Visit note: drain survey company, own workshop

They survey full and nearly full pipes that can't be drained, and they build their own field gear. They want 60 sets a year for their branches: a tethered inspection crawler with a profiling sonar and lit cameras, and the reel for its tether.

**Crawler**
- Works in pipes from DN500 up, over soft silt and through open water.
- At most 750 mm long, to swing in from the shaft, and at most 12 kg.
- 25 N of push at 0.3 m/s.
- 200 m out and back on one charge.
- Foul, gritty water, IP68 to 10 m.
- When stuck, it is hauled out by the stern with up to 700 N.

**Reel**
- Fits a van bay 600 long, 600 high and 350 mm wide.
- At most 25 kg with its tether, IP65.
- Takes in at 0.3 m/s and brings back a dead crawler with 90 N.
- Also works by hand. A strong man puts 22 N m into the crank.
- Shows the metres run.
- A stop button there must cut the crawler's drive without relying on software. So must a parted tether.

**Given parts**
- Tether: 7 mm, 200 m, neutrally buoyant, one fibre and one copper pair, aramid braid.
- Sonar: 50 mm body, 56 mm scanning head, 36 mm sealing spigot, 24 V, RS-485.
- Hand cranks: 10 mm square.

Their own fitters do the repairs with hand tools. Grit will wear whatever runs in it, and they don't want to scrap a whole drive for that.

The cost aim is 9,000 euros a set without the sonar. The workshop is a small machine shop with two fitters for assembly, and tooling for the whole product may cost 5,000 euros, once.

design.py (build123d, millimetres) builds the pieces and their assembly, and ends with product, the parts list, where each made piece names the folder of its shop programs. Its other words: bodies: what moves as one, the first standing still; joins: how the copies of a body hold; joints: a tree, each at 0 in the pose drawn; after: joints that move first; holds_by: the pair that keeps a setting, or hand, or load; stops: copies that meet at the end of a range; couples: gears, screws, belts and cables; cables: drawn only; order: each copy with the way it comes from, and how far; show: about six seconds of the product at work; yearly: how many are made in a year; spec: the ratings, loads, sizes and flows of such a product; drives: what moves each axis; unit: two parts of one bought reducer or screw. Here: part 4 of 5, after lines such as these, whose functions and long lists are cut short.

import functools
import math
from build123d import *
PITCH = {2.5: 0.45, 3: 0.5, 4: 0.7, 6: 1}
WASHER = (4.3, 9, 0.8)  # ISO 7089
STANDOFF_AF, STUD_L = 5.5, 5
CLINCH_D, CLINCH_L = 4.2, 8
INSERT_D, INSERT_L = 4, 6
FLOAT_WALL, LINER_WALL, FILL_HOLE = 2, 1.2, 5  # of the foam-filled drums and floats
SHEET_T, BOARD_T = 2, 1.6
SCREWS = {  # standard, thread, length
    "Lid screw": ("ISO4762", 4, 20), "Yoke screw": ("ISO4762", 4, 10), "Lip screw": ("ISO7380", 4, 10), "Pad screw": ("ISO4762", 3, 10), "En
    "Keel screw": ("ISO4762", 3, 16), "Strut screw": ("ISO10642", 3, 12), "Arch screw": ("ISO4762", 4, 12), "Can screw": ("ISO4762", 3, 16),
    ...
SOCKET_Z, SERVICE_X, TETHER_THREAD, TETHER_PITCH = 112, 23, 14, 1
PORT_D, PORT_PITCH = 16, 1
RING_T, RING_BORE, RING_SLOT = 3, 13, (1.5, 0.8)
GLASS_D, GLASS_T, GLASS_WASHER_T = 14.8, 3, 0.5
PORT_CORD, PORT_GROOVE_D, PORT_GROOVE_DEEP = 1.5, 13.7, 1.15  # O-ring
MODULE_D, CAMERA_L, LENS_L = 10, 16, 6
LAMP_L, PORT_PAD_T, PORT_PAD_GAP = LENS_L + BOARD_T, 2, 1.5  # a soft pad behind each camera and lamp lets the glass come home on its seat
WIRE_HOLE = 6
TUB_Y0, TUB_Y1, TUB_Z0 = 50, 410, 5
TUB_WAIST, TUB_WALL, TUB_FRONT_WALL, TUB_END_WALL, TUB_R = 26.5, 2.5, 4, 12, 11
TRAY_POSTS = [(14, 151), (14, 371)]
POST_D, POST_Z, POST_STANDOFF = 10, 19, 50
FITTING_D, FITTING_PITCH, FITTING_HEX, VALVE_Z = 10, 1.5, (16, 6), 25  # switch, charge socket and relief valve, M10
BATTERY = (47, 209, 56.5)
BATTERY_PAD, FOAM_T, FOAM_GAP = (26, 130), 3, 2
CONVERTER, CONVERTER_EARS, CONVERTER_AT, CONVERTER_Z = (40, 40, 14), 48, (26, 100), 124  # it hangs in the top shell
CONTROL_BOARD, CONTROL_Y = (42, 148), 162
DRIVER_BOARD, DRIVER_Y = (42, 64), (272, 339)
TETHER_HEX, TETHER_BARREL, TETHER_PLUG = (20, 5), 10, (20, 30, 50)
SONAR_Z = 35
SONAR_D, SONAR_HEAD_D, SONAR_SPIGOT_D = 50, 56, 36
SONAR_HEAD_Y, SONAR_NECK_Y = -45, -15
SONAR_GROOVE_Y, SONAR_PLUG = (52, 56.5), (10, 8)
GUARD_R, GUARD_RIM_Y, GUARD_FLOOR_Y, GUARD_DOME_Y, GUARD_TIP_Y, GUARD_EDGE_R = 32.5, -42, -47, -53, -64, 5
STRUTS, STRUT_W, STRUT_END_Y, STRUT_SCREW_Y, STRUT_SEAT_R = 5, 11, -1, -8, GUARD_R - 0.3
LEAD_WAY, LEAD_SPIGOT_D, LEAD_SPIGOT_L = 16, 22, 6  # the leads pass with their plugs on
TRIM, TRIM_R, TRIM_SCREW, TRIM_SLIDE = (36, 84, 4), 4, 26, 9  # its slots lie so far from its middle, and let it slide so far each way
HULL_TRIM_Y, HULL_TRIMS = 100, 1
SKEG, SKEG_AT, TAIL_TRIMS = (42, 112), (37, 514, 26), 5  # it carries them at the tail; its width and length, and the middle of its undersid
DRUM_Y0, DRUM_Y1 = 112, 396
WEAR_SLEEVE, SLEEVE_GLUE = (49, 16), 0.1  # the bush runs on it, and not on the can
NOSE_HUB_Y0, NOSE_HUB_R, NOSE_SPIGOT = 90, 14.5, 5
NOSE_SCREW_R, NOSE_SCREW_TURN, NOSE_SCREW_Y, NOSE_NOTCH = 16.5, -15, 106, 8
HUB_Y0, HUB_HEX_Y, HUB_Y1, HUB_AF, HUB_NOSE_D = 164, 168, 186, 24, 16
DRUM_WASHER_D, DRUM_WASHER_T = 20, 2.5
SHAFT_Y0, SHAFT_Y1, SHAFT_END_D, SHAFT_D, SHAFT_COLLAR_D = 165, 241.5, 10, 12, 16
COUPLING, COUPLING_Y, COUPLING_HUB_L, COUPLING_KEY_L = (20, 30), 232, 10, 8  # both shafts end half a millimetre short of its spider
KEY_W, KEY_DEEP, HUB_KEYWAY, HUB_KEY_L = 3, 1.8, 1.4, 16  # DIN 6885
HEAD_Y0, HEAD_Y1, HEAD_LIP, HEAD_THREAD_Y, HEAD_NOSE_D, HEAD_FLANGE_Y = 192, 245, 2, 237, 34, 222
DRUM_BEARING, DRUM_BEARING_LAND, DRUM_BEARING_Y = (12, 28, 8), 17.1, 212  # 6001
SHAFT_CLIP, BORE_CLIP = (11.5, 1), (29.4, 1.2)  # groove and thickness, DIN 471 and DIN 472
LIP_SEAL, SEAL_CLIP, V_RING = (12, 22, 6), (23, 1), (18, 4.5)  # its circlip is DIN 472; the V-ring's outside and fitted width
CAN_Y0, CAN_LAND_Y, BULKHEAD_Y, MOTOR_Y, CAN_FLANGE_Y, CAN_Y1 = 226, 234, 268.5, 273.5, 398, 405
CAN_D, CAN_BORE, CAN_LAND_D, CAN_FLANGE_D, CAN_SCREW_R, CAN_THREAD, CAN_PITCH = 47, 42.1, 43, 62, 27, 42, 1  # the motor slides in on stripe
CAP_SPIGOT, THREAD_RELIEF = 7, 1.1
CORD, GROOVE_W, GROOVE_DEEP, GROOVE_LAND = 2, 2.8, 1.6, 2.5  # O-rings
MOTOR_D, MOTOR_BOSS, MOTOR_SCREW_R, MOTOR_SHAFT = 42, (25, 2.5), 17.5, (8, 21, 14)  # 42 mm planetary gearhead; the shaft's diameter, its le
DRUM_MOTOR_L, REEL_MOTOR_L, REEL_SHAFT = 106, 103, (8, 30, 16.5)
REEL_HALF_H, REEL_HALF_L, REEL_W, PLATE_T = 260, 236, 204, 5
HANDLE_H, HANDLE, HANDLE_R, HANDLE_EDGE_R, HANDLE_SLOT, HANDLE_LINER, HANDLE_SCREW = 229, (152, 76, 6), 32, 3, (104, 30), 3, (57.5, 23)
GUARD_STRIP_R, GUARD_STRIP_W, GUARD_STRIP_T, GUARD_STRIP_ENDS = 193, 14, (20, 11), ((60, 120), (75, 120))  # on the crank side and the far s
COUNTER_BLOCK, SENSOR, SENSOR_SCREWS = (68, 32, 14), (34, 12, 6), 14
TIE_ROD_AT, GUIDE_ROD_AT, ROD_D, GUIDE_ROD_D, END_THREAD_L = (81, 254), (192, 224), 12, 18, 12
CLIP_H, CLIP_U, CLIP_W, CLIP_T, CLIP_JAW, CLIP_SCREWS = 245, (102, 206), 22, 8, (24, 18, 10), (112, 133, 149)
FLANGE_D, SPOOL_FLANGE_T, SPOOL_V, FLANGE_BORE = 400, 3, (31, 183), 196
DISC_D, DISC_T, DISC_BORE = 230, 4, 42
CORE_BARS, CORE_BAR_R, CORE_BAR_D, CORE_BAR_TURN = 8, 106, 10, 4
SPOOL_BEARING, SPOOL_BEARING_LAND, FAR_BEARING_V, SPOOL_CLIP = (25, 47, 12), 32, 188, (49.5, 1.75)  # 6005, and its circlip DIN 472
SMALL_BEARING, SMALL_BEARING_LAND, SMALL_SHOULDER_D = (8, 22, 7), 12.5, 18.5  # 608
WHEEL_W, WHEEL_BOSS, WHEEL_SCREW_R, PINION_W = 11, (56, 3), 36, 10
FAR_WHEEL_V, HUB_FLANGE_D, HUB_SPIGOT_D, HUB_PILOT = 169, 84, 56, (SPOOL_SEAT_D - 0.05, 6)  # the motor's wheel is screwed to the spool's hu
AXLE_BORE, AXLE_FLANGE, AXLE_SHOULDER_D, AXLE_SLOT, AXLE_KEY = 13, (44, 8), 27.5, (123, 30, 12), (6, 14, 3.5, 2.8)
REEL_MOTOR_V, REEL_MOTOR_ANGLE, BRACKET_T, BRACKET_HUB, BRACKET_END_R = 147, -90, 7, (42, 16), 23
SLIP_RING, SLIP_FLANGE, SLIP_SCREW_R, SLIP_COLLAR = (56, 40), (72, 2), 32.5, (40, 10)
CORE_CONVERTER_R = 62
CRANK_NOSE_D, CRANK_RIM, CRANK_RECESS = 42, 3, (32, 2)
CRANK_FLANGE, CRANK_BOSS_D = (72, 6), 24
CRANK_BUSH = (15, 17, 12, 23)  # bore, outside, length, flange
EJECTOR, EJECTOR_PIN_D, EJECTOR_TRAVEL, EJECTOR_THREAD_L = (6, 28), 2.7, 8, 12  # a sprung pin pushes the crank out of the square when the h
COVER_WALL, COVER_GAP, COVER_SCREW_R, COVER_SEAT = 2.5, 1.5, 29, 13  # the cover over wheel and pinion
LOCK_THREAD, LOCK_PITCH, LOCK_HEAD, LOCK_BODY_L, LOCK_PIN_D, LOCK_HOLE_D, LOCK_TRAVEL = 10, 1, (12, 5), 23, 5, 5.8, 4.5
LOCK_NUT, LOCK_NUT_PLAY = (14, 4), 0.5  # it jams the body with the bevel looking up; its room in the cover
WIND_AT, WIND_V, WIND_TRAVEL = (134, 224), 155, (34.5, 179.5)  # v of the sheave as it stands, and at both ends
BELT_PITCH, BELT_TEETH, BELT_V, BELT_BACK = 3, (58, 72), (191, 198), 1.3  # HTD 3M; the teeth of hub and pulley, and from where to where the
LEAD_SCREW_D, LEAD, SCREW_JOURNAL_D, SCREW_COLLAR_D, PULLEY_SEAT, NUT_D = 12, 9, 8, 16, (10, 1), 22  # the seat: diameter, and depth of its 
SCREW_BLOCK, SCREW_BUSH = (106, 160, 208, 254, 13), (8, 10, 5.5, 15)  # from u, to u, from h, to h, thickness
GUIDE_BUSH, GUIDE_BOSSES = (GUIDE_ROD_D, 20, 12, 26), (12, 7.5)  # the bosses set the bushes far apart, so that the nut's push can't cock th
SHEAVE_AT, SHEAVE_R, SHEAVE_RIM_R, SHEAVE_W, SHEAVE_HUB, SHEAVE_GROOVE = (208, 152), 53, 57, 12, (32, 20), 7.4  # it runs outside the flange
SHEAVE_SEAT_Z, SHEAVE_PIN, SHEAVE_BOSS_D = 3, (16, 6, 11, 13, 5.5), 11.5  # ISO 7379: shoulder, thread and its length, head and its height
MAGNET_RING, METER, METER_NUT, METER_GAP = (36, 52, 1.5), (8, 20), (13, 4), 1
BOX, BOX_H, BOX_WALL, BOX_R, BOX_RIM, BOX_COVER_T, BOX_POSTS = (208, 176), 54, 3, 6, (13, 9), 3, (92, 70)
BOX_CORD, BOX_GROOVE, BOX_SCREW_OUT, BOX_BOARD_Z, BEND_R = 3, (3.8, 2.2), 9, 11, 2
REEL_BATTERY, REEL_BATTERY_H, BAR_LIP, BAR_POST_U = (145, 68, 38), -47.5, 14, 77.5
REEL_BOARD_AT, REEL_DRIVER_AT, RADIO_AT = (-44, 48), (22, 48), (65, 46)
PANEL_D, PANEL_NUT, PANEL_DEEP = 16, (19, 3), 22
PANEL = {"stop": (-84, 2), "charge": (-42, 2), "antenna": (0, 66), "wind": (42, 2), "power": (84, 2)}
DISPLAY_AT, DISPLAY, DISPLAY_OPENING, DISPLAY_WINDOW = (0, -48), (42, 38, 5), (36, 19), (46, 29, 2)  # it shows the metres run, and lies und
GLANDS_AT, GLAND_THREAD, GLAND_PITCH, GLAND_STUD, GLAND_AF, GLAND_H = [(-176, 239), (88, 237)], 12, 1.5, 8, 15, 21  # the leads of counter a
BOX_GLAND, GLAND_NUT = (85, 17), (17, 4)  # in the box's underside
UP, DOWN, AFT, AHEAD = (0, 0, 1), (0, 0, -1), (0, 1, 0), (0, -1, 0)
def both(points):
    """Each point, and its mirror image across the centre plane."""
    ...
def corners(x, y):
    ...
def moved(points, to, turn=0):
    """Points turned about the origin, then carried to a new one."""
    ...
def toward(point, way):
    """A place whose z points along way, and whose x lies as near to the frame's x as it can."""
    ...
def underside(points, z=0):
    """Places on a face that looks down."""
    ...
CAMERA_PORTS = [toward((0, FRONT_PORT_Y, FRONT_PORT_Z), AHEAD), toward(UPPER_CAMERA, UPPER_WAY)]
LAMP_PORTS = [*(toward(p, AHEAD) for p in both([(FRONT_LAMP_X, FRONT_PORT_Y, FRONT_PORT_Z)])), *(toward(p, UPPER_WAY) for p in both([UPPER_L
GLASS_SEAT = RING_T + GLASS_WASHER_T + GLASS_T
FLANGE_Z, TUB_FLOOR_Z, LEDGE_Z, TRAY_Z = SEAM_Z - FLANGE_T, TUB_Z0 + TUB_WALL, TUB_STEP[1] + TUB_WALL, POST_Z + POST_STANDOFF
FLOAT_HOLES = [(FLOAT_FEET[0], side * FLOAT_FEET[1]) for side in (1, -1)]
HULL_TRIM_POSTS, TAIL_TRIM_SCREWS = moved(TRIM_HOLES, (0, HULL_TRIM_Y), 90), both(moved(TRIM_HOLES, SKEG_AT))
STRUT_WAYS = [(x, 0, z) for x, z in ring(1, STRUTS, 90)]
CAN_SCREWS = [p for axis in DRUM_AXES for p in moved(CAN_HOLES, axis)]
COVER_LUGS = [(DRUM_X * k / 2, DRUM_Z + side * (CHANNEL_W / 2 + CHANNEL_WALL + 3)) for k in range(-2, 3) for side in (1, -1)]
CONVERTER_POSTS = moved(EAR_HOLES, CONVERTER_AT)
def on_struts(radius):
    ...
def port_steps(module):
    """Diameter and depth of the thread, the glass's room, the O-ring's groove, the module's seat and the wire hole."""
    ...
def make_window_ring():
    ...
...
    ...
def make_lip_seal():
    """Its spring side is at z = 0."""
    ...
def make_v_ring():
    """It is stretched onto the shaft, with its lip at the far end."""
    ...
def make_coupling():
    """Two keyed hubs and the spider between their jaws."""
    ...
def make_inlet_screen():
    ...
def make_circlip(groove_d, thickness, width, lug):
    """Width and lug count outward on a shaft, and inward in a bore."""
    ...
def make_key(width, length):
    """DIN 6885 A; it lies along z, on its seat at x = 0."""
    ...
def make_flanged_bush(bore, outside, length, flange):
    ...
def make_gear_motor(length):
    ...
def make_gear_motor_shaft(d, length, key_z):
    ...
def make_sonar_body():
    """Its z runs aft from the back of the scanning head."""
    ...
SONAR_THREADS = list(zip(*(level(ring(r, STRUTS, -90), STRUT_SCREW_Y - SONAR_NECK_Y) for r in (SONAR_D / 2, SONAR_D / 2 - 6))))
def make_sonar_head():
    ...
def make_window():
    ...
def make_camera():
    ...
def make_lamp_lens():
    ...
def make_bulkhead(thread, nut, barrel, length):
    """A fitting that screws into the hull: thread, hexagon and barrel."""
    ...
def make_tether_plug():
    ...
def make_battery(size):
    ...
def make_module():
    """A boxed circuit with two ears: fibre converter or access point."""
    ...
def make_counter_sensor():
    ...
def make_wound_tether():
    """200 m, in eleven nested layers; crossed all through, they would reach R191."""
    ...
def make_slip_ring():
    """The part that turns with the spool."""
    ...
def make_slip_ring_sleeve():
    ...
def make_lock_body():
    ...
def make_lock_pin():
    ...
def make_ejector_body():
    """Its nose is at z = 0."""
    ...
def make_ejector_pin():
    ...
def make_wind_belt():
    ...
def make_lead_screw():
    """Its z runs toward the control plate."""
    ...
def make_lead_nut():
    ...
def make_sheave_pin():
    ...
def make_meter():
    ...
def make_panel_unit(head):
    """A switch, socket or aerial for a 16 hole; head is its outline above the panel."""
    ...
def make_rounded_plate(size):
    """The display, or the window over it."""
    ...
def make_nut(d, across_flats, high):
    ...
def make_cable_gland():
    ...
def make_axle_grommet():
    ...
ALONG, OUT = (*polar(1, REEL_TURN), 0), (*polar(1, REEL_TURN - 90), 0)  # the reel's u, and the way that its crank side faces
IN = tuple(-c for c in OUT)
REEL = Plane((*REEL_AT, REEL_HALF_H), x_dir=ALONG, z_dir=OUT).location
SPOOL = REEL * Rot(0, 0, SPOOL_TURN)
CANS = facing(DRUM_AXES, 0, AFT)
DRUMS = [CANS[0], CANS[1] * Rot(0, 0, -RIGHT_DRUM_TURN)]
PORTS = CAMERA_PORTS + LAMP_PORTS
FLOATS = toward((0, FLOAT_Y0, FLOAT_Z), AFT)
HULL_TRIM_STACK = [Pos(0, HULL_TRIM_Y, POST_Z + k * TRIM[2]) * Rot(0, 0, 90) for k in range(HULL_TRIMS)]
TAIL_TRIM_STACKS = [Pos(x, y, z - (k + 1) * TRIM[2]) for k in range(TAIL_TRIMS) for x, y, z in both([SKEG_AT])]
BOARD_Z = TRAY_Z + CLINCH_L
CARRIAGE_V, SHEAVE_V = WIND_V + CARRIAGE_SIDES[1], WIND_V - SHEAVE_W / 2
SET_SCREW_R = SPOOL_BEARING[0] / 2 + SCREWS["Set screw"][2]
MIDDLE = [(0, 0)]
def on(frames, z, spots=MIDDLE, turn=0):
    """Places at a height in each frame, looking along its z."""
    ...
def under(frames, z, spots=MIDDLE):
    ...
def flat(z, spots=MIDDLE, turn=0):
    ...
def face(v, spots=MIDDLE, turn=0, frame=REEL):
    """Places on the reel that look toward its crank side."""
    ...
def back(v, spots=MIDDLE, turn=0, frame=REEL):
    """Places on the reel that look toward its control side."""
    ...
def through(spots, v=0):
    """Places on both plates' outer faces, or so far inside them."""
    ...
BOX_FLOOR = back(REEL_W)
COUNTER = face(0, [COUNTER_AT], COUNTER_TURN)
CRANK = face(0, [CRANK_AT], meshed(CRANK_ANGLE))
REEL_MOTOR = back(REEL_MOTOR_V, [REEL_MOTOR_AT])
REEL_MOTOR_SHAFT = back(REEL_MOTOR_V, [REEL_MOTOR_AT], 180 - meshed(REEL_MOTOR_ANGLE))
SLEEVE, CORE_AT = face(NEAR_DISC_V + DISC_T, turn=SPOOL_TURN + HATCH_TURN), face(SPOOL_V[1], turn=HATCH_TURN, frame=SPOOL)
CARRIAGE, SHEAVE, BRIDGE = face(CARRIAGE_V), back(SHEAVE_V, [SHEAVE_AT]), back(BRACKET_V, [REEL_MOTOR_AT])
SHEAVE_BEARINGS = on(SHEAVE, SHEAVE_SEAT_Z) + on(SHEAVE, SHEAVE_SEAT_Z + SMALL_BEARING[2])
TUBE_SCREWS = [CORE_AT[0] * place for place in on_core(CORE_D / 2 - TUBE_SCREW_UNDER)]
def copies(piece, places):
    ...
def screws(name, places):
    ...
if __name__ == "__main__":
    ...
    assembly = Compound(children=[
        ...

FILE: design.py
        *screws("Float screw", on([FLOATS], FLOAT_WALL, both(FLOAT_HOLES))),  # Float screw
        *copies(make_trim_weight(), HULL_TRIM_STACK + TAIL_TRIM_STACKS),  # Trim weight
        *screws("Hull trim screw", flat(POST_Z + HULL_TRIMS * TRIM[2], HULL_TRIM_POSTS)),  # Hull trim screw
        *screws("Tail trim screw", underside(TAIL_TRIM_SCREWS, SKEG_Z - TAIL_TRIMS * TRIM[2])),  # Tail trim screw
        toward((SERVICE_X, TUB_Y1, VALVE_Z), AFT) * make_bulkhead(FITTING_D, FITTING_HEX, 14, 16),  # Relief valve-1
        toward((0, TUB_Y1, SOCKET_Z), AFT) * make_bulkhead(TETHER_THREAD, TETHER_HEX, TETHER_THREAD, TETHER_HEX[1] + TETHER_BARREL),  # Tether socket-1
        toward((0, TUB_Y1 + TETHER_HEX[1], SOCKET_Z), AFT) * make_tether_plug(),  # Tether plug-1
        toward((SERVICE_X, TUB_Y1, SOCKET_Z), AFT) * make_bulkhead(FITTING_D, FITTING_HEX, 14, 22),  # Hull switch-1
        toward((-SERVICE_X, TUB_Y1, SOCKET_Z), AFT) * make_bulkhead(FITTING_D, FITTING_HEX, 13, 18),  # Hull charge socket-1
        # sonar, cameras and lamps
        toward((0, SONAR_NECK_Y, SONAR_Z), AFT) * make_sonar_body(),  # Sonar-1
        toward((0, SONAR_NECK_Y, SONAR_Z), AFT) * make_sonar_head(),  # Sonar head-1
        *copies(make_o_ring(SONAR_SPIGOT_D - 2 * CORD, CORD), [toward((0, y + GROOVE_W / 2, SONAR_Z), AFT) for y in SONAR_GROOVE_Y]),  # Sonar seal
        toward((0, GUARD_TIP_Y, SONAR_Z), AFT) * make_sonar_guard(),  # Sonar guard-1
        *screws("Strut screw", on_struts(STRUT_SEAT_R)),  # Strut screw
        *copies(make_sleeve(WIRE_HOLE, MODULE_D - 0.4, PORT_PAD_T), on(CAMERA_PORTS, -port_steps(CAMERA_L)[3][1]) + on(LAMP_PORTS, -port_steps(LAMP_L)[3][1])),  # Port pad
        *copies(make_camera(), on(CAMERA_PORTS, -GLASS_SEAT)),  # Camera
        *copies(make_lamp_board(), on(LAMP_PORTS, -GLASS_SEAT - LAMP_L)),  # Lamp board
        *copies(make_lamp_lens(), on(LAMP_PORTS, -GLASS_SEAT)),  # Lamp lens
        *copies(make_o_ring(MODULE_D, PORT_CORD), on(PORTS, PORT_CORD / 2 - GLASS_SEAT - PORT_GROOVE_DEEP)),  # Window seal
        *copies(make_window(), on(PORTS, -GLASS_SEAT)),  # Window
        *copies(make_sleeve(RING_BORE, GLASS_D, GLASS_WASHER_T), on(PORTS, -RING_T - GLASS_WASHER_T)),  # Window washer
        *copies(make_window_ring(), on(CAMERA_PORTS, -RING_T)),  # Camera ring
        *copies(make_window_ring(), on(LAMP_PORTS, -RING_T)),  # Lamp ring
        # the hull's electronics
        *copies(make_battery_pad(), flat(TUB_FLOOR_Z, [(0, BATTERY_Y)]) + flat(TRAY_Z - FOAM_T, [(0, BATTERY_Y)]) + on(BOX_FLOOR, BAR_Z - FOAM_T, [(0, REEL_BATTERY_H)], 90)),  # Battery pad
        Pos(0, BATTERY_Y, TUB_FLOOR_Z + FOAM_GAP) * make_battery(BATTERY),  # Hull battery-1
        *copies(make_standoff(), flat(POST_Z, both(TRAY_POSTS))),  # Tray standoff
        Pos(0, 0, TRAY_Z) * make_board_tray(),  # Board tray-1
        *screws("Tray screw", flat(TRAY_Z + SHEET_T, both(TRAY_POSTS))),  # Tray screw
        *copies(make_sleeve(3, CLINCH_D, CLINCH_L), flat(TRAY_Z, TRAY_STANDOFFS)),  # Clinch standoff
        Pos(0, CONTROL_Y, BOARD_Z) * make_control_board(),  # Control board-1
        *copies(make_motor_driver(), flat(BOARD_Z, [(0, y) for y in DRIVER_Y], 180) + on(BOX_FLOOR, BOX_BOARD_Z, [REEL_DRIVER_AT])),  # Motor driver
        *screws("Board screw", flat(BOARD_Z + BOARD_T, TRAY_STANDOFFS) + on(BOX_FLOOR, BOX_BOARD_Z + BOARD_T, BOX_BOSSES)),  # Board screw
        *copies(make_module(), underside([CONVERTER_AT], CONVERTER_Z) + under([SPOOL], -NEAR_DISC_V - DISC_T, [(-CORE_CONVERTER_R, 0)])),  # Fibre converter
        *screws("Converter screw", underside(CONVERTER_POSTS, CONVERTER_Z - BOARD_T) + under([SPOOL], -NEAR_DISC_V - DISC_T - BOARD_T, CORE_CONVERTER_SCREWS)),  # Converter screw
        # the drums
        DRUMS[0] * Pos(0, 0, DRUM_Y0) * make_left_drum(),  # Left drum-1
        DRUMS[1] * Pos(0, 0, DRUM_Y0) * make_right_drum(),  # Right drum-1
        *copies(make_drum_foam(), on(DRUMS, DRUM_Y0)),  # Drum foam
        *copies(make_sleeve(3, INSERT_D, INSERT_L, -INSERT_L), under(DRUMS, DRUM_Y0, NOSE_SCREWS) + [BOX_FLOOR[0] * Pos(p) for p in BOX_INSERTS] + underside(TAIL_TRIM_SCREWS, SKEG_Z)),  # Insert
        *copies(make_tail_bush(), on(DRUMS, TAIL_BUSH_Y)),  # Tail bush
        *copies(make_inlet_screen(), on(DRUMS, SCREEN_Y)),  # Inlet screen
        *copies(make_nose_hub(), on(DRUMS, NOSE_HUB_Y0)),  # Nose hub
        *screws("Nose hub screw", under(DRUMS, NOSE_SCREW_Y, NOSE_SCREWS)),  # Nose hub screw
        *copies(make_drive_hub(), on(DRUMS, HUB_Y0)),  # Drive hub
        *copies(make_key(KEY_W, HUB_KEY_L), on(DRUMS, HUB_KEY_Y, [(SHAFT_END_D / 2 - KEY_DEEP, 0)])),  # Hub key
        *copies(make_drum_washer(), under(DRUMS, HUB_Y0)),  # Drum washer
        *screws("Drum screw", under(DRUMS, HUB_Y0 - DRUM_WASHER_T)),  # Drum screw
        # their drives
        *copies(make_drive_shaft(), on(DRUMS, SHAFT_Y0)),  # Drive shaft
        *copies(make_inner_ring(DRUM_BEARING, DRUM_BEARING_LAND), [p for place in on(DRUMS, DRUM_BEARING_Y) for p in (place, place * Pos(0, 0, DRUM_BEARING[2]))]),  # Drum bearing inner
        *copies(make_outer_ring(DRUM_BEARING, DRUM_BEARING_LAND), [p for place in on(CANS, DRUM_BEARING_Y) for p in (place, place * Pos(0, 0, DRUM_BEARING[2]))]),  # Drum bearing outer
        *copies(make_circlip(*SHAFT_CLIP, 1.8, 3.3), on(DRUMS, DRUM_BEARING_Y - SHAFT_CLIP[1])),  # Shaft circlip

        *copies(make_circlip(*BORE_CLIP, -2.9, -4.8), on(CANS, SEAT_END_Y)),  # Bore circlip
        *copies(make_lip_seal(), [p for place in on(CANS, HEAD_Y0 + HEAD_LIP) for p in (place, place * Pos(0, 0, LIP_SEAL[2]))]),  # Lip seal
        *copies(make_circlip(*SEAL_CLIP, -2.5, -4.2), on(CANS, SEAL_CLIP_Y)),  # Seal circlip
        *copies(make_v_ring(), on(DRUMS, HEAD_Y0 - V_RING[1])),  # V-ring
        *copies(make_key(KEY_W, COUPLING_KEY_L), on(DRUMS, COUPLING_KEY_Y, [(SHAFT_END_D / 2 - KEY_DEEP, 0)])),  # Coupling key
        *copies(make_coupling(), on(DRUMS, COUPLING_Y)),  # Coupling
        *copies(make_bearing_head(), on(CANS, HEAD_Y0)),  # Bearing head
        *copies(make_o_ring(CAN_LAND_D - 2 * CORD, CORD), on(CANS, CAN_Y0 + GROOVE_LAND + GROOVE_W / 2)),  # Head seal
        *copies(make_motor_can(), on(CANS, CAN_Y0)),  # Motor can
        *copies(make_wear_sleeve(), on(CANS, CAN_FLANGE_Y - WEAR_SLEEVE[1])),  # Wear sleeve
        *copies(make_gear_motor(DRUM_MOTOR_L), under(CANS, MOTOR_Y)),  # Drum motor
        *copies(make_gear_motor_shaft(*MOTOR_SHAFT), under(DRUMS, MOTOR_Y)),  # Drum motor shaft
        *screws("Motor screw", under(CANS, BULKHEAD_Y, MOTOR_SCREWS)),  # Motor screw
        *copies(make_can_cap(), on(CANS, CAN_Y1 - CAP_SPIGOT)),  # Can cap
        *copies(make_o_ring(MOTOR_D - 2 * CORD, CORD), on(CANS, CAN_Y1 - CAP_SPIGOT + GROOVE_LAND + GROOVE_W / 2)),  # Cap seal
        # the reel's frame
        *copies(make_crank_plate(), face(PLATE_T)),  # Crank plate
        *copies(make_control_plate(), face(REEL_W)),  # Control plate
        *copies(make_crossbar(), [p for h, turn in ((-REEL_HALF_H, 0), (REEL_HALF_H, 180)) for p in face(FAR_V, [(0, h)], turn) + back(PLATE_T, [(0, h)], turn)]),  # Crossbar
        *copies(make_cross_rod(), face(FAR_V, [TIE_ROD_AT])),  # Cross rod
        *copies(make_guide_rod(), face(FAR_V, [GUIDE_ROD_AT])),  # Guide rod
        *screws("Frame screw", through(BAR_ENDS + ROD_ENDS)),  # Frame screw
        *copies(make_handle(), through([(0, HANDLE_H)])),  # Handle
        *screws("Handle screw", through(HANDLE_SCREWS, -HANDLE[2])),  # Handle screw
        *copies(make_flange_guard(), face(PLATE_T + GUARD_STRIP_T[0])),  # Flange guard
        *copies(make_far_guard(), face(FAR_V)),  # Far guard
        *screws("Guard screw", face(0, STRIP_SCREWS) + back(REEL_W, FAR_STRIP_SCREWS)),  # Guard screw
        *copies(make_counter_block(), on(COUNTER, -PLATE_T - COUNTER_BLOCK[2])),  # Counter block
        *screws("Counter screw", face(0, COUNTER_SCREWS)),  # Counter screw
        *copies(make_counter_sensor(), on(COUNTER, -PLATE_T - COUNTER_BLOCK[2])),  # Counter sensor
        *screws("Sensor screw", under(COUNTER, -PLATE_T - COUNTER_BLOCK[2] - SENSOR[2], SENSOR_HOLES)),  # Sensor screw
        *copies(make_crank_clip(), face(0, [(0, CLIP_H)])),  # Crank clip
        *screws("Clip screw", face(-CLIP_T, [(CLIP_SCREWS[0], CLIP_H)])),  # Clip screw
        *copies(make_sleeve(*WASHER), face(-CLIP_T, [(u, CLIP_H) for u in CLIP_SCREWS[1:]])),  # Clip washer
        *screws("Clip bolt", face(-CLIP_T - WASHER[2], [(u, CLIP_H) for u in CLIP_SCREWS[1:]])),  # Clip bolt
        # axle and spool
        *copies(make_axle(), face(FAR_V)),  # Axle
        *screws("Axle screw", back(REEL_W, AXLE_SCREWS)),  # Axle screw
        *copies(make_axle_cup(), back(PLATE_T)),  # Axle cup
        *screws("Cup screw", face(0, AXLE_SCREWS)),  # Cup screw
        *copies(make_inner_ring(SPOOL_BEARING, SPOOL_BEARING_LAND), face(NEAR_DISC_V) + face(FAR_BEARING_V)),  # Spool bearing inner
        *copies(make_outer_ring(SPOOL_BEARING, SPOOL_BEARING_LAND), face(NEAR_DISC_V) + face(FAR_BEARING_V)),  # Spool bearing outer
        *copies(make_spool_wheel(), face(NEAR_DISC_V, frame=SPOOL) + face(FAR_WHEEL_V, frame=SPOOL)),  # Spool wheel
        *copies(make_spool_hub(), back(HUB_V, frame=SPOOL)),  # Spool hub
        *copies(make_circlip(*SPOOL_CLIP, -4.4, -6.4), back(FAR_BEARING_V, frame=SPOOL)),  # Spool circlip
        *copies(make_crank_disc(), face(NEAR_DISC_V + DISC_T, frame=SPOOL)),  # Crank disc
        *copies(make_motor_disc(), face(FAR_DISC_V + DISC_T, frame=SPOOL)),  # Motor disc
        *screws("Wheel screw", back(NEAR_DISC_V + DISC_T, WHEEL_SCREWS, frame=SPOOL)),  # Wheel screw
        *screws("Hub screw", back(FAR_DISC_V + DISC_T, WHEEL_SCREWS, frame=SPOOL)),  # Hub screw
        *copies(make_spool_flange(), face(SPOOL_V[0], frame=SPOOL) + face(FAR_DISC_V, frame=SPOOL)),  # Spool flange
        *copies(make_core_bar(), [place for spot, turn in zip(CORE_SCREWS, BAR_TURNS) for place in face(SPOOL_V[1], [spot], turn, SPOOL)]),  # Core bar
        *screws("Core screw", face(NEAR_DISC_V, CORE_SCREWS, frame=SPOOL) + back(FAR_DISC_V + DISC_T, CORE_SCREWS, frame=SPOOL)),  # Core screw
        *copies(make_spool_core(), CORE_AT),  # Spool core
        *copies(make_tether_anchor(), CORE_AT),  # Tether anchor
        *screws("Tube screw", TUBE_SCREWS),  # Tube screw
        *copies(make_wound_tether(), face(SPOOL_V[1], frame=SPOOL)),  # Wound tether
        *copies(make_slip_ring(), face(NEAR_DISC_V + DISC_T, frame=SPOOL)),  # Slip ring
        *screws("Slip ring screw", back(NEAR_DISC_V + DISC_T + SLIP_FLANGE[1], SLIP_SCREWS, frame=SPOOL)),  # Slip ring screw
        *copies(make_slip_ring_sleeve(), SLEEVE),  # Slip ring sleeve
        # the spool's motor, crank socket and lock
        *copies(make_motor_bracket(), face(BRACKET_V)),  # Motor bracket
        *copies(make_key(*AXLE_KEY[:2]), face(AXLE_KEY_V, [(SPOOL_BEARING[0] / 2 - AXLE_KEY[2], 0)])),  # Axle key
        *screws("Set screw", [REEL * toward((0, SET_SCREW_R, (BRACKET_HUB[1] + BRACKET_T) / 2 - BRACKET_V), AFT), SLEEVE[0] * toward((SET_SCREW_R, 0, NEAR_DISC_V + DISC_T - COLLAR_V), (1, 0, 0))]),  # Set screw
        *copies(make_gear_motor(REEL_MOTOR_L), REEL_MOTOR),  # Reel motor
        *copies(make_gear_motor_shaft(*REEL_SHAFT), REEL_MOTOR_SHAFT),  # Reel motor shaft
        *screws("Bracket screw", on(REEL_MOTOR, BRACKET_T, MOTOR_SCREWS)),  # Bracket screw
        *copies(make_motor_pinion(), on(REEL_MOTOR_SHAFT, REEL_SHAFT[2] - PINION_W / 2)),  # Motor pinion
        *copies(make_pinion_bridge(), BRIDGE),  # Pinion bridge
        *copies(make_inner_ring(SMALL_BEARING, SMALL_BEARING_LAND), on(BRIDGE, BRIDGE_Z) + SHEAVE_BEARINGS),  # Small bearing inner
        *copies(make_outer_ring(SMALL_BEARING, SMALL_BEARING_LAND), on(BRIDGE, BRIDGE_Z) + SHEAVE_BEARINGS),  # Small bearing outer
        *screws("Bridge screw", under(BRIDGE, -BRACKET_T, BRIDGE_LEGS)),  # Bridge screw
        *copies(make_crank_housing(), face(PLATE_T, [CRANK_AT])),  # Crank housing
        *screws("Housing screw", face(0, CRANK_SCREWS)),  # Housing screw
        *copies(make_flanged_bush(*CRANK_BUSH), face(CRANK_RECESS[1] - CRANK_RIM, [CRANK_AT])),  # Crank bush
        *copies(make_crank_socket(), on(CRANK, -PINION_V - PINION_W)),  # Crank socket
        *copies(make_crank_pinion(), on(CRANK, -PINION_V - PINION_W)),  # Crank pinion
        *copies(make_ejector_body(), on(CRANK, SQUARE_FLOOR_Z - PINION_V - PINION_W)),  # Ejector body
        *copies(make_ejector_pin(), on(CRANK, SQUARE_FLOOR_Z - PINION_V - PINION_W)),  # Ejector pin
        *copies(make_gear_cover(), back(PLATE_T)),  # Gear cover
        *screws("Gear cover screw", back(PLATE_T + COVER_SEAT, moved(COVER_SCREWS, CRANK_AT))),  # Gear cover screw
        *copies(make_lock_body(), face(0, [LOCK_AT])),  # Lock body
        *copies(make_lock_pin(), face(0, [LOCK_AT])),  # Lock pin
        *copies(make_nut(LOCK_THREAD, *LOCK_NUT), back(PLATE_T + CRANK_FLANGE[1], [LOCK_AT])),  # Lock nut
        # the level wind
        *copies(make_wind_belt(), face(BELT_V[1] - 0.65)),  # Wind belt
        *copies(make_screw_pulley(), back(PULLEY_V[0], [WIND_AT])),  # Screw pulley
        *copies(make_lead_screw(), back(0, [WIND_AT])),  # Lead screw
        *copies(make_flanged_bush(*SCREW_BUSH), face(FAR_V, [WIND_AT])),  # Screw bush
        *copies(make_screw_block(), face(PLATE_T + SCREW_BLOCK[4], [SCREW_BLOCK_AT])),  # Screw block
        *copies(make_lead_nut(), on(CARRIAGE, 0, [WIND_AT])),  # Lead nut
        *screws("Nut screw", [CARRIAGE[0] * toward(NUT_SCREW_AT, AFT)]),  # Nut screw
        *copies(make_carriage(), CARRIAGE),  # Carriage
        *copies(make_flanged_bush(*GUIDE_BUSH), on(CARRIAGE, GUIDE_Z1, [GUIDE_ROD_AT]) + under(CARRIAGE, GUIDE_Z0, [GUIDE_ROD_AT])),  # Guide bush
        *copies(make_sheave(), SHEAVE),  # Sheave
        *copies(make_sleeve(*MAGNET_RING), SHEAVE),  # Magnet ring
        *copies(make_circlip(*SEAL_CLIP, -2.5, -4.2), on(SHEAVE, SHEAVE_CLIP_Z)),  # Sheave circlip
        *copies(make_sheave_pin(), under(CARRIAGE, PIN_SEAT_Z - SHEAVE_PIN[0], [SHEAVE_AT])),  # Sheave pin
        *copies(make_meter(), face(SHEAVE_V - METER_GAP, [METER_AT])),  # Meter
        *copies(make_nut(METER[0], *METER_NUT), on(CARRIAGE, CARRIAGE_T, [METER_AT])),  # Meter nut
        # the control box
        *copies(make_box_base(), BOX_FLOOR),  # Box base
        *screws("Floor screw", on(BOX_FLOOR, BOX_WALL, corners(*BOX_POSTS))),  # Floor screw
        *copies(make_laid_seal(box_line(BOX_SEAL_OUT, 0), BOX_CORD), on(BOX_FLOOR, BOX_H - BOX_GROOVE[1] + BOX_CORD / 2)),  # Box seal
        *copies(make_box_cover(), on(BOX_FLOOR, BOX_H)),  # Box cover
        *screws("Box screw", on(BOX_FLOOR, BOX_TOP, BOX_SCREWS)),  # Box screw
        *copies(make_axle_grommet(), on(BOX_FLOOR, BOX_WALL)),  # Axle grommet
        *copies(make_cable_gland(), back(REEL_W, GLANDS_AT) + [BOX_FLOOR[0] * place for place in BOX_GLANDS]),  # Cable gland
        *copies(make_nut(GLAND_THREAD, *GLAND_NUT), under([BOX_FLOOR[0] * place for place in BOX_GLANDS], -BOX_WALL)),  # Gland nut
        *copies(make_battery(REEL_BATTERY), on(BOX_FLOOR, BOX_WALL, [(0, REEL_BATTERY_H)])),  # Reel battery
        *copies(make_battery_bar(), under(BOX_FLOOR, BAR_Z + SHEET_T, [(0, REEL_BATTERY_H)])),  # Battery bar
        *screws("Bar screw", on(BOX_FLOOR, BAR_Z + SHEET_T, BAR_POSTS)),  # Bar screw
        *copies(make_reel_board(), on(BOX_FLOOR, BOX_BOARD_Z, [REEL_BOARD_AT])),  # Reel board
        *copies(make_module(), on(BOX_FLOOR, BOX_BOARD_Z, [RADIO_AT])),  # Access point
        *copies(make_panel_unit([(11, 0), (11, 9), (8, 9), (8, 14), (16, 14), (16, 24, 4)]), on(BOX_FLOOR, BOX_TOP, [PANEL["stop"]])),  # Stop button
        *copies(make_panel_unit([(9, 0), (9, 2, 1), (6, 2), (6, 3.5, 0.5)]), on(BOX_FLOOR, BOX_TOP, [PANEL["power"]])),  # Power button
        *copies(make_panel_unit([(10, 0), (10, 6, 1), (7, 6), (6, 18, 1)]), on(BOX_FLOOR, BOX_TOP, [PANEL["wind"]])),  # Wind switch
        *copies(make_panel_unit([(10, 0), (10, 10, 1)]), on(BOX_FLOOR, BOX_TOP, [PANEL["charge"]])),  # Reel charge socket
        *copies(make_panel_unit([(20, 0), (19, 15, 4)]), on(BOX_FLOOR, BOX_TOP, [PANEL["antenna"]])),  # Antenna
        *copies(make_rounded_plate(DISPLAY), on(BOX_FLOOR, BOX_H - DISPLAY[2], [DISPLAY_AT])),  # Display
        *copies(make_rounded_plate(DISPLAY_WINDOW), on(BOX_FLOOR, BOX_TOP, [DISPLAY_AT])),  # Display window
        *copies(make_nut(PANEL_D, *PANEL_NUT), under(BOX_FLOOR, BOX_H, PANEL.values())),  # Panel nut
    ])


# ======== Product
# The crawler swims on its drums: it weighs 10.85 kg and displaces 11.05 litres, and its centre of buoyancy is 7.6 mm over its centre of mass.
# Each one is trimmed in a tank, by the number of weights in the bow and at the tail, and by sliding those at the tail.
# It rights itself with up to 0.8 N m, so the controller holds the drums' net torque under 0.3 N m, and eases off as the gyroscope shows 20 degrees of heel.
# The top shell is heat-treated to T6, and after milling is impregnated with resin and leak-tested at 2 bar.
# The reel stands 60 N of level pull when it is paid out; for more, the strap that comes with it goes round the upper rear crossbar, and down and back to a fixed point.

ALU, SHEET_ALU, STAINLESS, ACETAL = "aluminium 6061-T6", "aluminium 5052-H32", "stainless steel 316", "acetal (POM)"
SILVER, BLACK, PLASTIC, BRIGHT, RUBBER, GREEN = "aluminium", "#17181c anodised aluminium", "black plastic", "stainless steel", "black rubber", "green plastic"


def made(material, finish, *names, **words):
    return {name: {"folder": name.lower().replace(" ", "_"), "material": material, "finish": finish, **words} for name in names}


def bought(what, material, finish, grams, **words):
    return {"bought": what, "material": material, "finish": finish, "grams": grams, **words}


def thread(male, d, z0, z1, pitch=None, spots=MIDDLE):
    return [{"male": male, "d": d, "pitch": pitch or PITCH[d], "from": [*p, z0], "to": [*p, z1]} for p in spots]


def bulkhead(what, grams, d=FITTING_D, pitch=FITTING_PITCH, more=()):
    return bought(what, STAINLESS, BRIGHT, grams, threads=[*thread(True, d, 0, -TUB_END_WALL, pitch), *more])


def panel_unit(what, finish, grams):
    return bought(f"{what}, IP67 with its panel seal", "PA6", finish, grams, threads=thread(True, PANEL_D, 0, -9, 1))


def o_ring(bore, cord):
    return {"bought": f"ORING {bore}x{cord}", "material": "rubber NBR", "finish": RUBBER}


FOAM = "two-part polyurethane resin that rises to a rigid buoyancy foam, 64 g a litre, 0.5 MPa"
DRUM_MOTOR = "brushless gear motor 24 V 150 W 4000 rpm with Hall sensors and thermistor, 42 mm single-stage planetary gearbox 5:1"
REEL_MOTOR_UNIT = "brushless gear motor 24 V 100 W 3000 rpm, IP65, with Hall sensors, thermistor and power-on electromagnetic clutch 0.4 N m before its 42 mm planetary gearbox 28:1"
SONAR = "profiling sonar 2 MHz, 24 V 4 W, with its scanning motor, RS-485, 50 mm body"
SLIP_RING_UNIT = "through-bore slip ring, IP65, 25 bore, 4 x 5 A and 100 Mbit Ethernet"
WIND_UNIT = "self-reversing lead screw 12 x 9, stroke 145, stainless, with its pawl nut"
LOCK = "latching index plunger M10 x 1 x 23, hardened pin 5, bevelled and guided against turning, with pull ring and rest position, stainless"
EJECTOR_UNIT = "long-stroke spring plunger M6 x 28, stroke 8, 3 to 17 N, with thread lock, stainless"
MOTOR_THREADS = thread(False, 3, 0, -7, spots=MOTOR_SCREWS)
RING_THREAD = thread(True, PORT_D, 0, RING_T, PORT_PITCH)

PIECES = {
    **made(ALU, SILVER, "Hull tub", "Nose yoke", "End plate", "Sonar guard", "Drive hub", "Lead sleeve", "Axle", "Axle cup", "Motor bracket", "Pinion bridge", "Spool hub", "Core bar", "Spool core"),
    **made("aluminium A356", "#d9dbdc paint", "Top shell", threads=[{"male": False, "d": PORT_D, "pitch": PORT_PITCH, "from": list(p.position), "to": list((p * Pos(0, 0, -RING_T - 1)).position)} for p in PORTS]),
    **made(ALU, SILVER, "Bearing head", threads=thread(True, CAN_THREAD, HEAD_THREAD_Y - HEAD_Y0, HEAD_Y1 - HEAD_Y0, CAN_PITCH)),
    **made(ALU, BLACK, "Motor can", threads=thread(False, CAN_THREAD, CAN_LAND_Y - CAN_Y0, HEAD_Y1 + 1 - CAN_Y0, CAN_PITCH)),
    **made(ALU, BLACK, "Camera ring", folder="window_ring", threads=RING_THREAD),
    **made(ALU, SILVER, "Lamp ring", folder="window_ring", threads=RING_THREAD),
    **made(ALU, "#d9892b anodised aluminium", "Crossbar"),
    **made(ALU, BLACK, "Rear arch", "Can cap", "Carriage", "Sheave"),
    **made("alloy steel 42CrMo4", "zinc steel", "Spool wheel"),
    **made(SHEET_ALU, SILVER, "Board tray", "Battery bar"),
    **made(SHEET_ALU, BLACK, "Arch cover", "Crank plate", "Control plate", "Spool flange", "Crank disc", "Motor disc", "Box cover"),
    **made(STAINLESS, BRIGHT, "Nose pin", "Drive shaft", "Wear sleeve", "Drum washer", "Cross rod", "Guide rod", "Crank housing", "Crank socket", "Trim weight"),
    **made("stainless steel 420", BRIGHT, "Crank pinion", "Motor pinion"),
    **made("PA12", PLASTIC, "Left drum", "Right drum", "Left tail float", "Right tail float", "Keel", "Gear cover", "Tether anchor", "Screw pulley", "Box base"),
    **made("HDPE", PLASTIC, "Top pad", "Flange guard", "Far guard"),
    **made(ACETAL, PLASTIC, "Nose hub", "Handle", "Crank clip", "Counter block", "Screw block"),
    **made("phenolic laminate", "#6b4a2b plastic", "Tail bush"),
    **made("foam", RUBBER, "Battery pad"),
    **made("FR4", GREEN, "Control board", "Motor driver", "Reel board"),
    **made("FR4", "white plastic", "Lamp board"),
    **{name: {"bought": f"{standard} M{size}x{length}", "material": STAINLESS, "finish": BRIGHT} for name, (standard, size, length) in SCREWS.items()},
    "Vent screw": bought("sealing screw M4 x 6 with an O-ring under its head", STAINLESS, BRIGHT, 1.3, threads=thread(True, 4, 0, -SCREWS["Vent screw"][2])),
    "Floor screw": bought("sealing screw M4 x 8 with an O-ring under its head", STAINLESS, BRIGHT, 1.5, threads=thread(True, 4, 0, -SCREWS["Floor screw"][2])),
    "Sheave pin": bought("shoulder screw ISO 7379 8 x 16, M6, A2", "stainless steel 304", BRIGHT, 14, threads=thread(True, SHEAVE_PIN[1], -SHEAVE_PIN[0], -SHEAVE_PIN[0] - SHEAVE_PIN[2])),
    "Clip washer": {"bought": "ISO7089 M4", "material": STAINLESS, "finish": BRIGHT},
    "Insert": {"bought": f"INSERT M3x{INSERT_L}"},
    "Clinch standoff": {"bought": f"STANDOFF M3x{CLINCH_L}"},
    "Tray standoff": bought("hexagon standoff M3 x 50, male-female", "stainless steel 304", BRIGHT, 10.1, threads=thread(True, 3, 0, -STUD_L) + thread(False, 3, POST_STANDOFF, POST_STANDOFF - STUD_L - 1)),
    "Eye bolt": bought("eye bolt DIN 580 M6, A4", STAINLESS, BRIGHT, 45, threads=thread(True, 6, 0, -13)),
    "Hull seal": bought("O-ring 273 x 2.62, NBR 70, vulcanised from cord", "rubber NBR", RUBBER, 5),
    "Window seal": o_ring(MODULE_D, PORT_CORD), "Sonar seal": o_ring(SONAR_SPIGOT_D - 2 * CORD, CORD), "Head seal": o_ring(CAN_LAND_D - 2 * CORD, CORD), "Cap seal": o_ring(MOTOR_D - 2 * CORD, CORD),
    "Spigot seal": o_ring(LEAD_SPIGOT_D - 2 * CORD, CORD), "Cover seal": bought("O-ring 150 x 2, NBR 70", "rubber NBR", RUBBER, 1.8),
    "Lip seal": bought("rotary pressure shaft seal 12 x 22 x 6, type BABSL, 5 bar, nbr, with dust lip and stainless spring", "rubber NBR", RUBBER, 3.6),
    "V-ring": bought("V-ring V-12A, nbr, against grit", "rubber NBR", RUBBER, 0.5),
    "Coupling": bought("jaw coupling 20 x 30 with clamp hubs, keyed bores 8 and 10, 98 Shore A spider, 5 N m, 10 peak", ALU, SILVER, 19),
    "Inlet screen": bought("woven wire filter disc 23.5, 0.25 mm mesh, stainless", STAINLESS, BRIGHT, 0.5),
    "Coupling key": bought("parallel key DIN6885 A 3 x 3 x 8, A4", STAINLESS, BRIGHT, 0.5),
    "Dowel": bought("dowel pin ISO 8734 3 m6 x 10, stainless", STAINLESS, BRIGHT, 0.6),
    "Port pad": bought("thermal gap pad 9.6 x 6 x 2, soft silicone, 3 W/m K", "silicone", "grey rubber", 0.2),
    "Seal circlip": bought("bore circlip DIN 472 22 x 1, groove 23 x 1.1", "spring steel", "blackened steel", 1.1, flexible=True),
    "Drum bearing inner": {"bought": "BEARING 6001"}, "Drum bearing outer": {"bought": "BEARING 6001"},
    "Spool bearing inner": {"bought": "BEARING 6005"}, "Spool bearing outer": {"bought": "BEARING 6005"},
    "Small bearing inner": {"bought": "BEARING 608"}, "Small bearing outer": {"bought": "BEARING 608"},
    "Wind belt": bought("timing belt HTD 717-3M-6", "rubber CR", RUBBER, 11, flexible=True),
    "Box seal": bought("O-ring 240 x 3, silicone 40 Shore A", "silicone", "red rubber", 6),

    "Shaft circlip": bought("shaft circlip DIN 471 12 x 1, groove 11.5 x 1.1", "spring steel", "blackened steel", 0.5, flexible=True),
    "Bore circlip": bought("bore circlip DIN 472 28 x 1.2, groove 29.4 x 1.3", "spring steel", "blackened steel", 1.8, flexible=True),
    "Sheave circlip": bought("bore circlip DIN 472 22 x 1, groove 23 x 1.1, stainless", "stainless spring steel 301", BRIGHT, 1.1, flexible=True),
    "Spool circlip": bought("bore circlip DIN 472 47 x 1.75, groove 49.5 x 1.85, stainless", "stainless spring steel 301", BRIGHT, 7, flexible=True),
    "Hub key": bought("parallel key DIN6885 A 3 x 3 x 16, A4", STAINLESS, BRIGHT, 1.1),
    "Axle key": bought("parallel key DIN6885 A 6 x 6 x 14, A4", STAINLESS, BRIGHT, 3.6),
    "Crank bush": bought("flanged plain bush 15 x 17 x 12, bronze-backed PTFE composite, 140 MPa", "phosphor bronze", "bronze", 6),
    "Screw bush": bought("flanged plain bush 8 x 10 x 5.5, bronze-backed PTFE composite", "phosphor bronze", "bronze", 2),
    "Guide bush": bought("flanged plain bush 18 x 20 x 12, polymer", ACETAL, "dark grey plastic", 1.3),
    "Axle grommet": bought("sealing grommet 16 x 3, pierced for two leads", "rubber EPDM", RUBBER, 2, flexible=True),
    "Gland nut": bought("lock nut M12 x 1.5, nylon", "PA6", PLASTIC, 1, threads=thread(False, GLAND_THREAD, 0, GLAND_NUT[1], GLAND_PITCH)),
    "Cable gland": bought("cable gland M12 x 1.5, cable 3 to 6.5 mm, IP68 with its washer, nylon", "PA6", PLASTIC, 4, threads=thread(True, GLAND_THREAD, 0, -GLAND_STUD, GLAND_PITCH)),
    "Window": bought("sapphire window 14.8 x 3", "glass", "clear", 2),
    "Window washer": bought("PTFE washer 13 x 14.8 x 0.5", "PTFE", "white plastic", 0.05),
    "Lamp lens": bought("LED collimator lens 10 mm, 60 degrees", "PC", "#d8d8d2 plastic", 0.5),
    "Camera": bought("camera module 3 megapixel, 5 V 0.7 W, 10 mm barrel", "PC", PLASTIC, 4),
    "Relief valve": bulkhead("underwater pressure relief valve M10 x 1.5 with O-ring, opens outward at 0.3 bar", 18),
    "Hull switch": bulkhead("underwater switch M10 x 1.5 with O-ring, 30 V 5 A", 25),
    "Hull charge socket": bulkhead("underwater socket M10 x 1.5 with O-ring and cap, 30 V 5 A", 22),
    "Tether socket": bulkhead("underwater bulkhead socket M14 x 1 with O-ring, one fibre and two pins", 35, TETHER_THREAD, TETHER_PITCH, thread(True, TETHER_THREAD, TETHER_HEX[1], TETHER_HEX[1] + TETHER_BARREL, TETHER_PITCH)),
    "Tether plug": bought("underwater plug M14 x 1 with boot, one fibre and two pins", STAINLESS, BRIGHT, 50, threads=thread(False, TETHER_THREAD, 0, TETHER_BARREL, TETHER_PITCH)),
    "Sonar": bought(SONAR, ALU, PLASTIC, 260, threads=[{"male": False, "d": 3, "pitch": PITCH[3], "from": list(a), "to": list(b)} for a, b in SONAR_THREADS]),
    "Sonar head": bought(SONAR, "PA6", PLASTIC, 90),
    "Drum motor": bought(DRUM_MOTOR, "steel C45", "blackened steel", 750, threads=MOTOR_THREADS), "Drum motor shaft": bought(DRUM_MOTOR, "steel C45", "steel", 15),
    "Reel motor": bought(REEL_MOTOR_UNIT, "steel C45", "blackened steel", 900, threads=MOTOR_THREADS), "Reel motor shaft": bought(REEL_MOTOR_UNIT, "steel C45", "steel", 15),
    **{name: bought(FOAM, "resin", "#d9cf9a plastic", grams) for name, grams in (("Drum foam", 67), ("Left tail foam", 43), ("Right tail foam", 43), ("Yoke foam", 3), ("Horn foam", 1.3), ("Left keel foam", 2), ("Right keel foam", 2))},  # closed-cell, poured in
    "Hull battery": bought("lithium-ion battery 6S3P, 21.6 V 10 Ah, 25 A, with protection, its switch input and thermistor", "PVC", "blue plastic", 920),
    "Reel battery": bought("lithium-ion battery 6S2P, 21.6 V 7 Ah, 15 A, with protection and thermistor", "PVC", "blue plastic", 640),
    "Fibre converter": bought("potted fibre media converter with camera and serial ports, 5 V 2 W", ALU, SILVER, 35),
    "Access point": bought("wireless access point with serial port, 5 V 2 W", ALU, SILVER, 35),
    "Counter sensor": bought("inductive proximity sensor, flat, 10-30 V, NPN, 5 mm range on all metals", "PBT-GF30", "#c9a227 plastic", 8),
    "Meter": bought("magnetic encoder sensor M8 x 1, two channels A and B, 5 V, IP67", STAINLESS, BRIGHT, 6, threads=thread(True, METER[0], 0, METER[1], 1)),
    "Meter nut": bought("lock nut M8 x 1, stainless", STAINLESS, BRIGHT, 3, threads=thread(False, METER[0], 0, METER_NUT[1], 1)),
    "Magnet ring": bought("magnetic encoder ring 36 x 52 x 1.5, 64 poles, bonded ferrite", "rubber NBR", "dark grey plastic", 6),
    "Wound tether": bought("neutrally buoyant tether cable 7 mm x 200 m, one fibre and one copper pair, aramid braid", "TPU", "#f2dc1e plastic", 7600),
    "Slip ring": bought(SLIP_RING_UNIT, ALU, BLACK, 170), "Slip ring sleeve": bought(SLIP_RING_UNIT, ALU, SILVER, 60, threads=[{"male": False, "d": 4, "pitch": PITCH[4], **{
        end: [r, 0, NEAR_DISC_V + DISC_T - COLLAR_V] for end, r in (("from", SLIP_COLLAR[0] / 2), ("to", SPOOL_BEARING[0] / 2))}}]),
    "Lock body": bought(LOCK, "stainless steel 303", BRIGHT, 14, threads=thread(True, LOCK_THREAD, 0, -LOCK_BODY_L, LOCK_PITCH)), "Lock pin": bought(LOCK, "stainless steel 303", BRIGHT, 26),
    "Lock nut": bought("thin lock nut M10 x 1, 14 across flats, stainless", STAINLESS, BRIGHT, 3, threads=thread(False, LOCK_THREAD, 0, LOCK_NUT[1], LOCK_PITCH)),
    "Ejector body": bought(EJECTOR_UNIT, "stainless steel 303", "blackened steel", 4, threads=thread(True, EJECTOR[0], 0, -EJECTOR[1])), "Ejector pin": bought(EJECTOR_UNIT, "stainless steel 303", "blackened steel", 0.7),
    "Lead screw": bought(WIND_UNIT, "stainless steel 420", BRIGHT, 150),
    "Lead nut": bought(WIND_UNIT, "phosphor bronze", "bronze", 55, threads=[{"male": False, "d": 4, "pitch": PITCH[4], "from": [0, NUT_D / 2, CARRIAGE_T / 2], "to": [0, LEAD_SCREW_D / 2, CARRIAGE_T / 2]}]),
    "Stop button": panel_unit("emergency stop switch 16 mm, two break contacts, 30 V 10 A", "red plastic", 25),
    "Power button": panel_unit("latching push switch 16 mm, 30 V 10 A", BRIGHT, 18),
    "Wind switch": panel_unit("hold-to-run selector switch 16 mm, in-off-out with spring return to off, 30 V 1 A", PLASTIC, 16),
    "Reel charge socket": panel_unit("charge socket 16 mm with cap, 30 V 5 A", PLASTIC, 14),
    "Antenna": panel_unit("puck antenna 2.4 GHz, 16 mm stud", PLASTIC, 30),
    "Display": bought("OLED display module 1.54 inch, 42 x 38, 5 V, I2C, with its adhesive rim", "FR4", PLASTIC, 10),
    "Display window": bought("polycarbonate window 46 x 29 x 2, hard-coated, with its sealing adhesive rim", "PC", "clear", 3),
    "Panel nut": bought("panel nut M16 x 1", "brass C360", "nickel", 3, threads=thread(False, PANEL_D, 0, PANEL_NUT[1], 1)),
}


def each(name, count=1, group=0):
    """The names of so many copies; group counts the sets of them that come before."""
    return [f"{name}-{group * count + k + 1}" for k in range(count)]


def put(names, way, travel, **words):
    return {"put": [names] if isinstance(names, str) else names, "from": list(way), "travel": travel, **words}


def aside(name, first, *steps):
    """A group that is built by itself."""
    return {"group": name, "steps": [{"put": [first] if isinstance(first, str) else first}, *steps]}


def way_of(place):
    return tuple(Plane(place).z_dir)


def drum_body(k):
    pieces = ("Drum foam", "Tail bush", "Inlet screen", "Nose hub", "Drive hub", "Hub key", "Drum washer", "Drum screw", "Drive shaft", "V-ring", "Shaft circlip", "Coupling key", "Coupling", "Drum motor shaft")
    return [("Left drum-1", "Right drum-1")[k], *(name for piece in pieces for name in each(piece, 1, k)), *each("Insert", 3, k), *each("Nose hub screw", 3, k), *each("Drum bearing inner", 2, k)]


def drum_steps(k):
    """One drum with its drive."""
    one, side, sideways = lambda piece: each(piece, 1, k), ("left", "right")[k], tuple(Plane(DRUMS[k]).x_dir)
    bearings = list(zip(each("Drum bearing inner", 2, k), each("Drum bearing outer", 2, k)))
    return [
        aside(f"{side} shaft", one("Drive shaft"), *(put(list(rings), AHEAD, 65) for rings in reversed(bearings)), put(one("Shaft circlip"), AHEAD, 50), put(one("Coupling key"), sideways, 10)),
        aside(f"{side} head", one("Bearing head"), *(put(seal, AFT, 55) for seal in each("Lip seal", 2, k)), put(one("Seal circlip"), AFT, 45), put(f"@{side} shaft", AFT, 85), put(one("Bore circlip"), AFT, 25),
              put(one("Head seal"), AFT, 25), put(one("V-ring"), AHEAD, 30)),
        aside(f"{side} motor", one("Drum motor") + one("Drum motor shaft"), put(one("Coupling"), AHEAD, 20)),
        aside(f"{side} cap", one("Can cap"), put(one("Cap seal"), AHEAD, 10), put(one("Spigot seal"), AFT, 10)),
        aside(f"{side} shell", drum_body(k)[0], {"put": one("Drum foam"), "in_place": "poured"}, put(each("Insert", 3, k), AHEAD, 10), put(one("Tail bush"), AFT, 20)),
        aside(f"{side} drive", one("Motor can"), put(one("Wear sleeve"), AHEAD, 180), put(f"@{side} motor", AFT, 180), put(each("Motor screw", 4, k), AHEAD, 55), put(f"@{side} head", AHEAD, 30), put(f"@{side} cap", AFT, 15),
              put(one("Hub key"), sideways, 10), put(one("Drive hub"), AHEAD, 25), put(f"@{side} shell", AHEAD, 240), put(one("Drum washer"), AHEAD, 60), put(one("Drum screw"), AHEAD, 70),
              put(one("Inlet screen"), AHEAD, 10), put(one("Nose hub"), AHEAD, 10), put(each("Nose hub screw", 3, k), AHEAD, 30)),
    ]


def port_steps_in(k):
    """One camera or lamp, behind its window."""
    way = way_of(PORTS[k])
    inner, outer = ([f"Camera-{k + 1}"], f"Camera ring-{k + 1}") if k < 2 else ([f"Lamp board-{k - 1}", f"Lamp lens-{k - 1}"], f"Lamp ring-{k - 1}")
    return [put(name, way, 45) for name in (*each("Port pad", 1, k), *inner, *each("Window seal", 1, k), *each("Window", 1, k), *each("Window washer", 1, k), outer)]


def numbered(name, first, last):
    return each(name, last)[first - 1:]


BOX_INSERT_NAMES = numbered("Insert", 2 * len(NOSE_SCREWS) + 1, 2 * len(NOSE_SCREWS) + len(BOX_INSERTS))
SKEG_INSERT_NAMES = each("Insert", 2 * len(NOSE_SCREWS) + len(BOX_INSERTS + TAIL_TRIM_SCREWS))[-len(TAIL_TRIM_SCREWS):]
SIDES = ("Left", "Right")


def float_steps(k):
    """One tail float, with the inserts for its trim weights."""
    name = f"{SIDES[k].lower()} float"
    return [aside(name, f"{SIDES[k]} tail float-1", {"put": [f"{SIDES[k]} tail foam-1"], "in_place": "poured"}, put(SKEG_INSERT_NAMES[k::2], DOWN, 10)), put(f"@{name}", AFT, 50)]


HULL_POSTS, ALL_POSTS = len(TRAY_STANDOFFS), len(TRAY_STANDOFFS + BOX_BOSSES)
CRAWLER_ORDER = [
    {"put": ["Hull tub-1"]}, put("Dowel-3", AFT, 10), put("Battery pad-1", UP, 90), put(each("Tray standoff", 4), UP, 85), put("Hull battery-1", UP, 90),
    *(put(name, UP, 80) for name in each("Trim weight", HULL_TRIMS)), put(each("Hull trim screw", 2), UP, 85),
    aside("tray", "Board tray-1", put(each("Clinch standoff", HULL_POSTS), DOWN, 12), put("Battery pad-2", DOWN, 10)),
    put("@tray", UP, 35), put(each("Tray screw", 4), UP, 35), put(["Control board-1", *each("Motor driver", 2)], UP, 25), put(each("Board screw", HULL_POSTS), UP, 25),
    aside("yoke", "Nose yoke-1", {"put": ["Yoke foam-1"], "in_place": "poured"}, put(each("Dowel", 2), UP, 15)),
    put("@yoke", DOWN, 95), put(each("Lip screw", 2), UP, 20),
    aside("sonar", ["Sonar-1", "Sonar head-1"], put("Sonar seal-1", AFT, 25), put("Sonar seal-2", AFT, 20)),
    put("@sonar", AHEAD, 90), put("Sonar guard-1", AHEAD, 50), *(put(name, way, 20) for name, way in zip(each("Strut screw", STRUTS), STRUT_WAYS)),
    aside("keel", "Keel-1", {"put": ["Left keel foam-1", "Right keel foam-1"], "in_place": "poured"}), put("@keel", DOWN, 40), put(each("Keel screw", 4), DOWN, 40),
    *drum_steps(0), *drum_steps(1), aside("sleeve", "Lead sleeve-1", put("Spigot seal-3", AFT, 10), put("Spigot seal-4", AHEAD, 10)),
    aside("stern", "Rear arch-1", put("@left drive", AHEAD, 15), put("@right drive", AHEAD, 15), put(each("Can screw", len(CAN_SCREWS)), AFT, 45), put("@sleeve", AHEAD, 15)),
    {"put": ["@stern"], "path": [[0, LEAD_SPIGOT_L + 1, 0], [0, 0, -140]]}, put(each("Arch screw", 4), AFT, 45),
    put(each("Nose pin", 2), AHEAD, 70), put(each("End plate", 2), AHEAD, 40), put(each("End plate screw", 8), AHEAD, 40),
    put("Cover seal-1", AFT, 10), put("Arch cover-1", AFT, 10), put([*each("Cover screw", len(COVER_LUGS)), "Eye bolt-1", "Relief valve-1"], AFT, 40),
    *float_steps(0), *float_steps(1), put(each("Float screw", 4), AFT, 160),
    *(put(numbered("Trim weight", HULL_TRIMS + 2 * k + 1, HULL_TRIMS + 2 * k + 2), DOWN, 10) for k in range(TAIL_TRIMS)), put(each("Tail trim screw", len(TAIL_TRIM_SCREWS)), DOWN, 30),
    aside("lid", "Top shell-1", {"put": each("Horn foam", 2), "in_place": "poured"}, *(step for k in range(len(PORTS)) for step in port_steps_in(k)), put(["Tether socket-1", "Hull switch-1", "Hull charge socket-1"], AFT, 60),
          put("Fibre converter-1", DOWN, 40), put(each("Converter screw", 2), DOWN, 40), put(each("Top pad", 2), UP, 30), put(each("Pad screw", 8), UP, 40)),
    put("Hull seal-1", UP, 10), put("@lid", UP, 60), put(each("Lid screw", 6) + each("Yoke screw", 4), UP, 70), put("Vent screw-1", UP, 20), put("Tether plug-1", AFT, 45),
]


def bearing(name, k):
    return [f"{name} bearing inner-{k}", f"{name} bearing outer-{k}"]


REEL_ORDER = [
    aside("crank disc", "Spool wheel-1", put(bearing("Spool", 1), IN, 15), put("Crank disc-1", IN, 10), put(each("Wheel screw", 6), IN, 15),
          put(["Slip ring-1", "Slip ring sleeve-1"], IN, 10), put(each("Slip ring screw", 3), IN, 50), put("Fibre converter-2", IN, 10), put(each("Converter screw", 2, 1), IN, 20)),
    aside("motor disc", "Spool hub-1", put(bearing("Spool", 2), IN, 25), put("Spool circlip-1", IN, 15), put("Spool wheel-2", OUT, 20), put("Motor disc-1", IN, 15), put(each("Hub screw", 6), IN, 35),
          put("Spool flange-2", OUT, 35), put(each("Core bar", CORE_BARS), OUT, 20), put(each("Core screw", CORE_BARS, 1), IN, 20)),
    aside("bridge", "Pinion bridge-1", put(bearing("Small", 1), OUT, 25)),
    aside("reel drive", "Motor bracket-1", put(["Reel motor-1", "Reel motor shaft-1"], OUT, 35), put(each("Bracket screw", 4), IN, 15), put("Motor pinion-1", IN, 25), put("@bridge", IN, 25), put(each("Bridge screw", 2), OUT, 120)),
    aside("spool", "Axle-1", put("@motor disc", OUT, 195), {"put": ["Axle key-1"], "path": [[8 * c for c in ALONG], [170 * c for c in OUT]]}, put("@reel drive", OUT, 185), put("Set screw-1", UP, 110),
          put("Spool core-1", OUT, 180), put("Spool flange-1", OUT, 30), put("@crank disc", OUT, 80), put(each("Core screw", CORE_BARS), OUT, 20), put("Set screw-2", tuple(Plane(SLEEVE[0]).x_dir), 110),
          put("Tether anchor-1", tuple(Plane(CORE_AT[0]).x_dir), 130), *(put(each("Tube screw", 2, k), way_of(TUBE_SCREWS[2 * k]), 100) for k in range(CORE_BARS))),
    aside("carriage", "Carriage-1", put("Guide bush-1", OUT, 15), put("Guide bush-2", IN, 15), put("Meter-1", OUT, 25), put("Meter nut-1", OUT, 15),
          put(["Lead screw-1", "Lead nut-1"], OUT, 70), put("Nut screw-1", UP, 15), put("Screw pulley-1", IN, 20)),
    aside("sheave", "Sheave-1", put("Magnet ring-1", OUT, 10), put(bearing("Small", 2), IN, 25), put(bearing("Small", 3), IN, 15), put("Sheave circlip-1", IN, 10)),
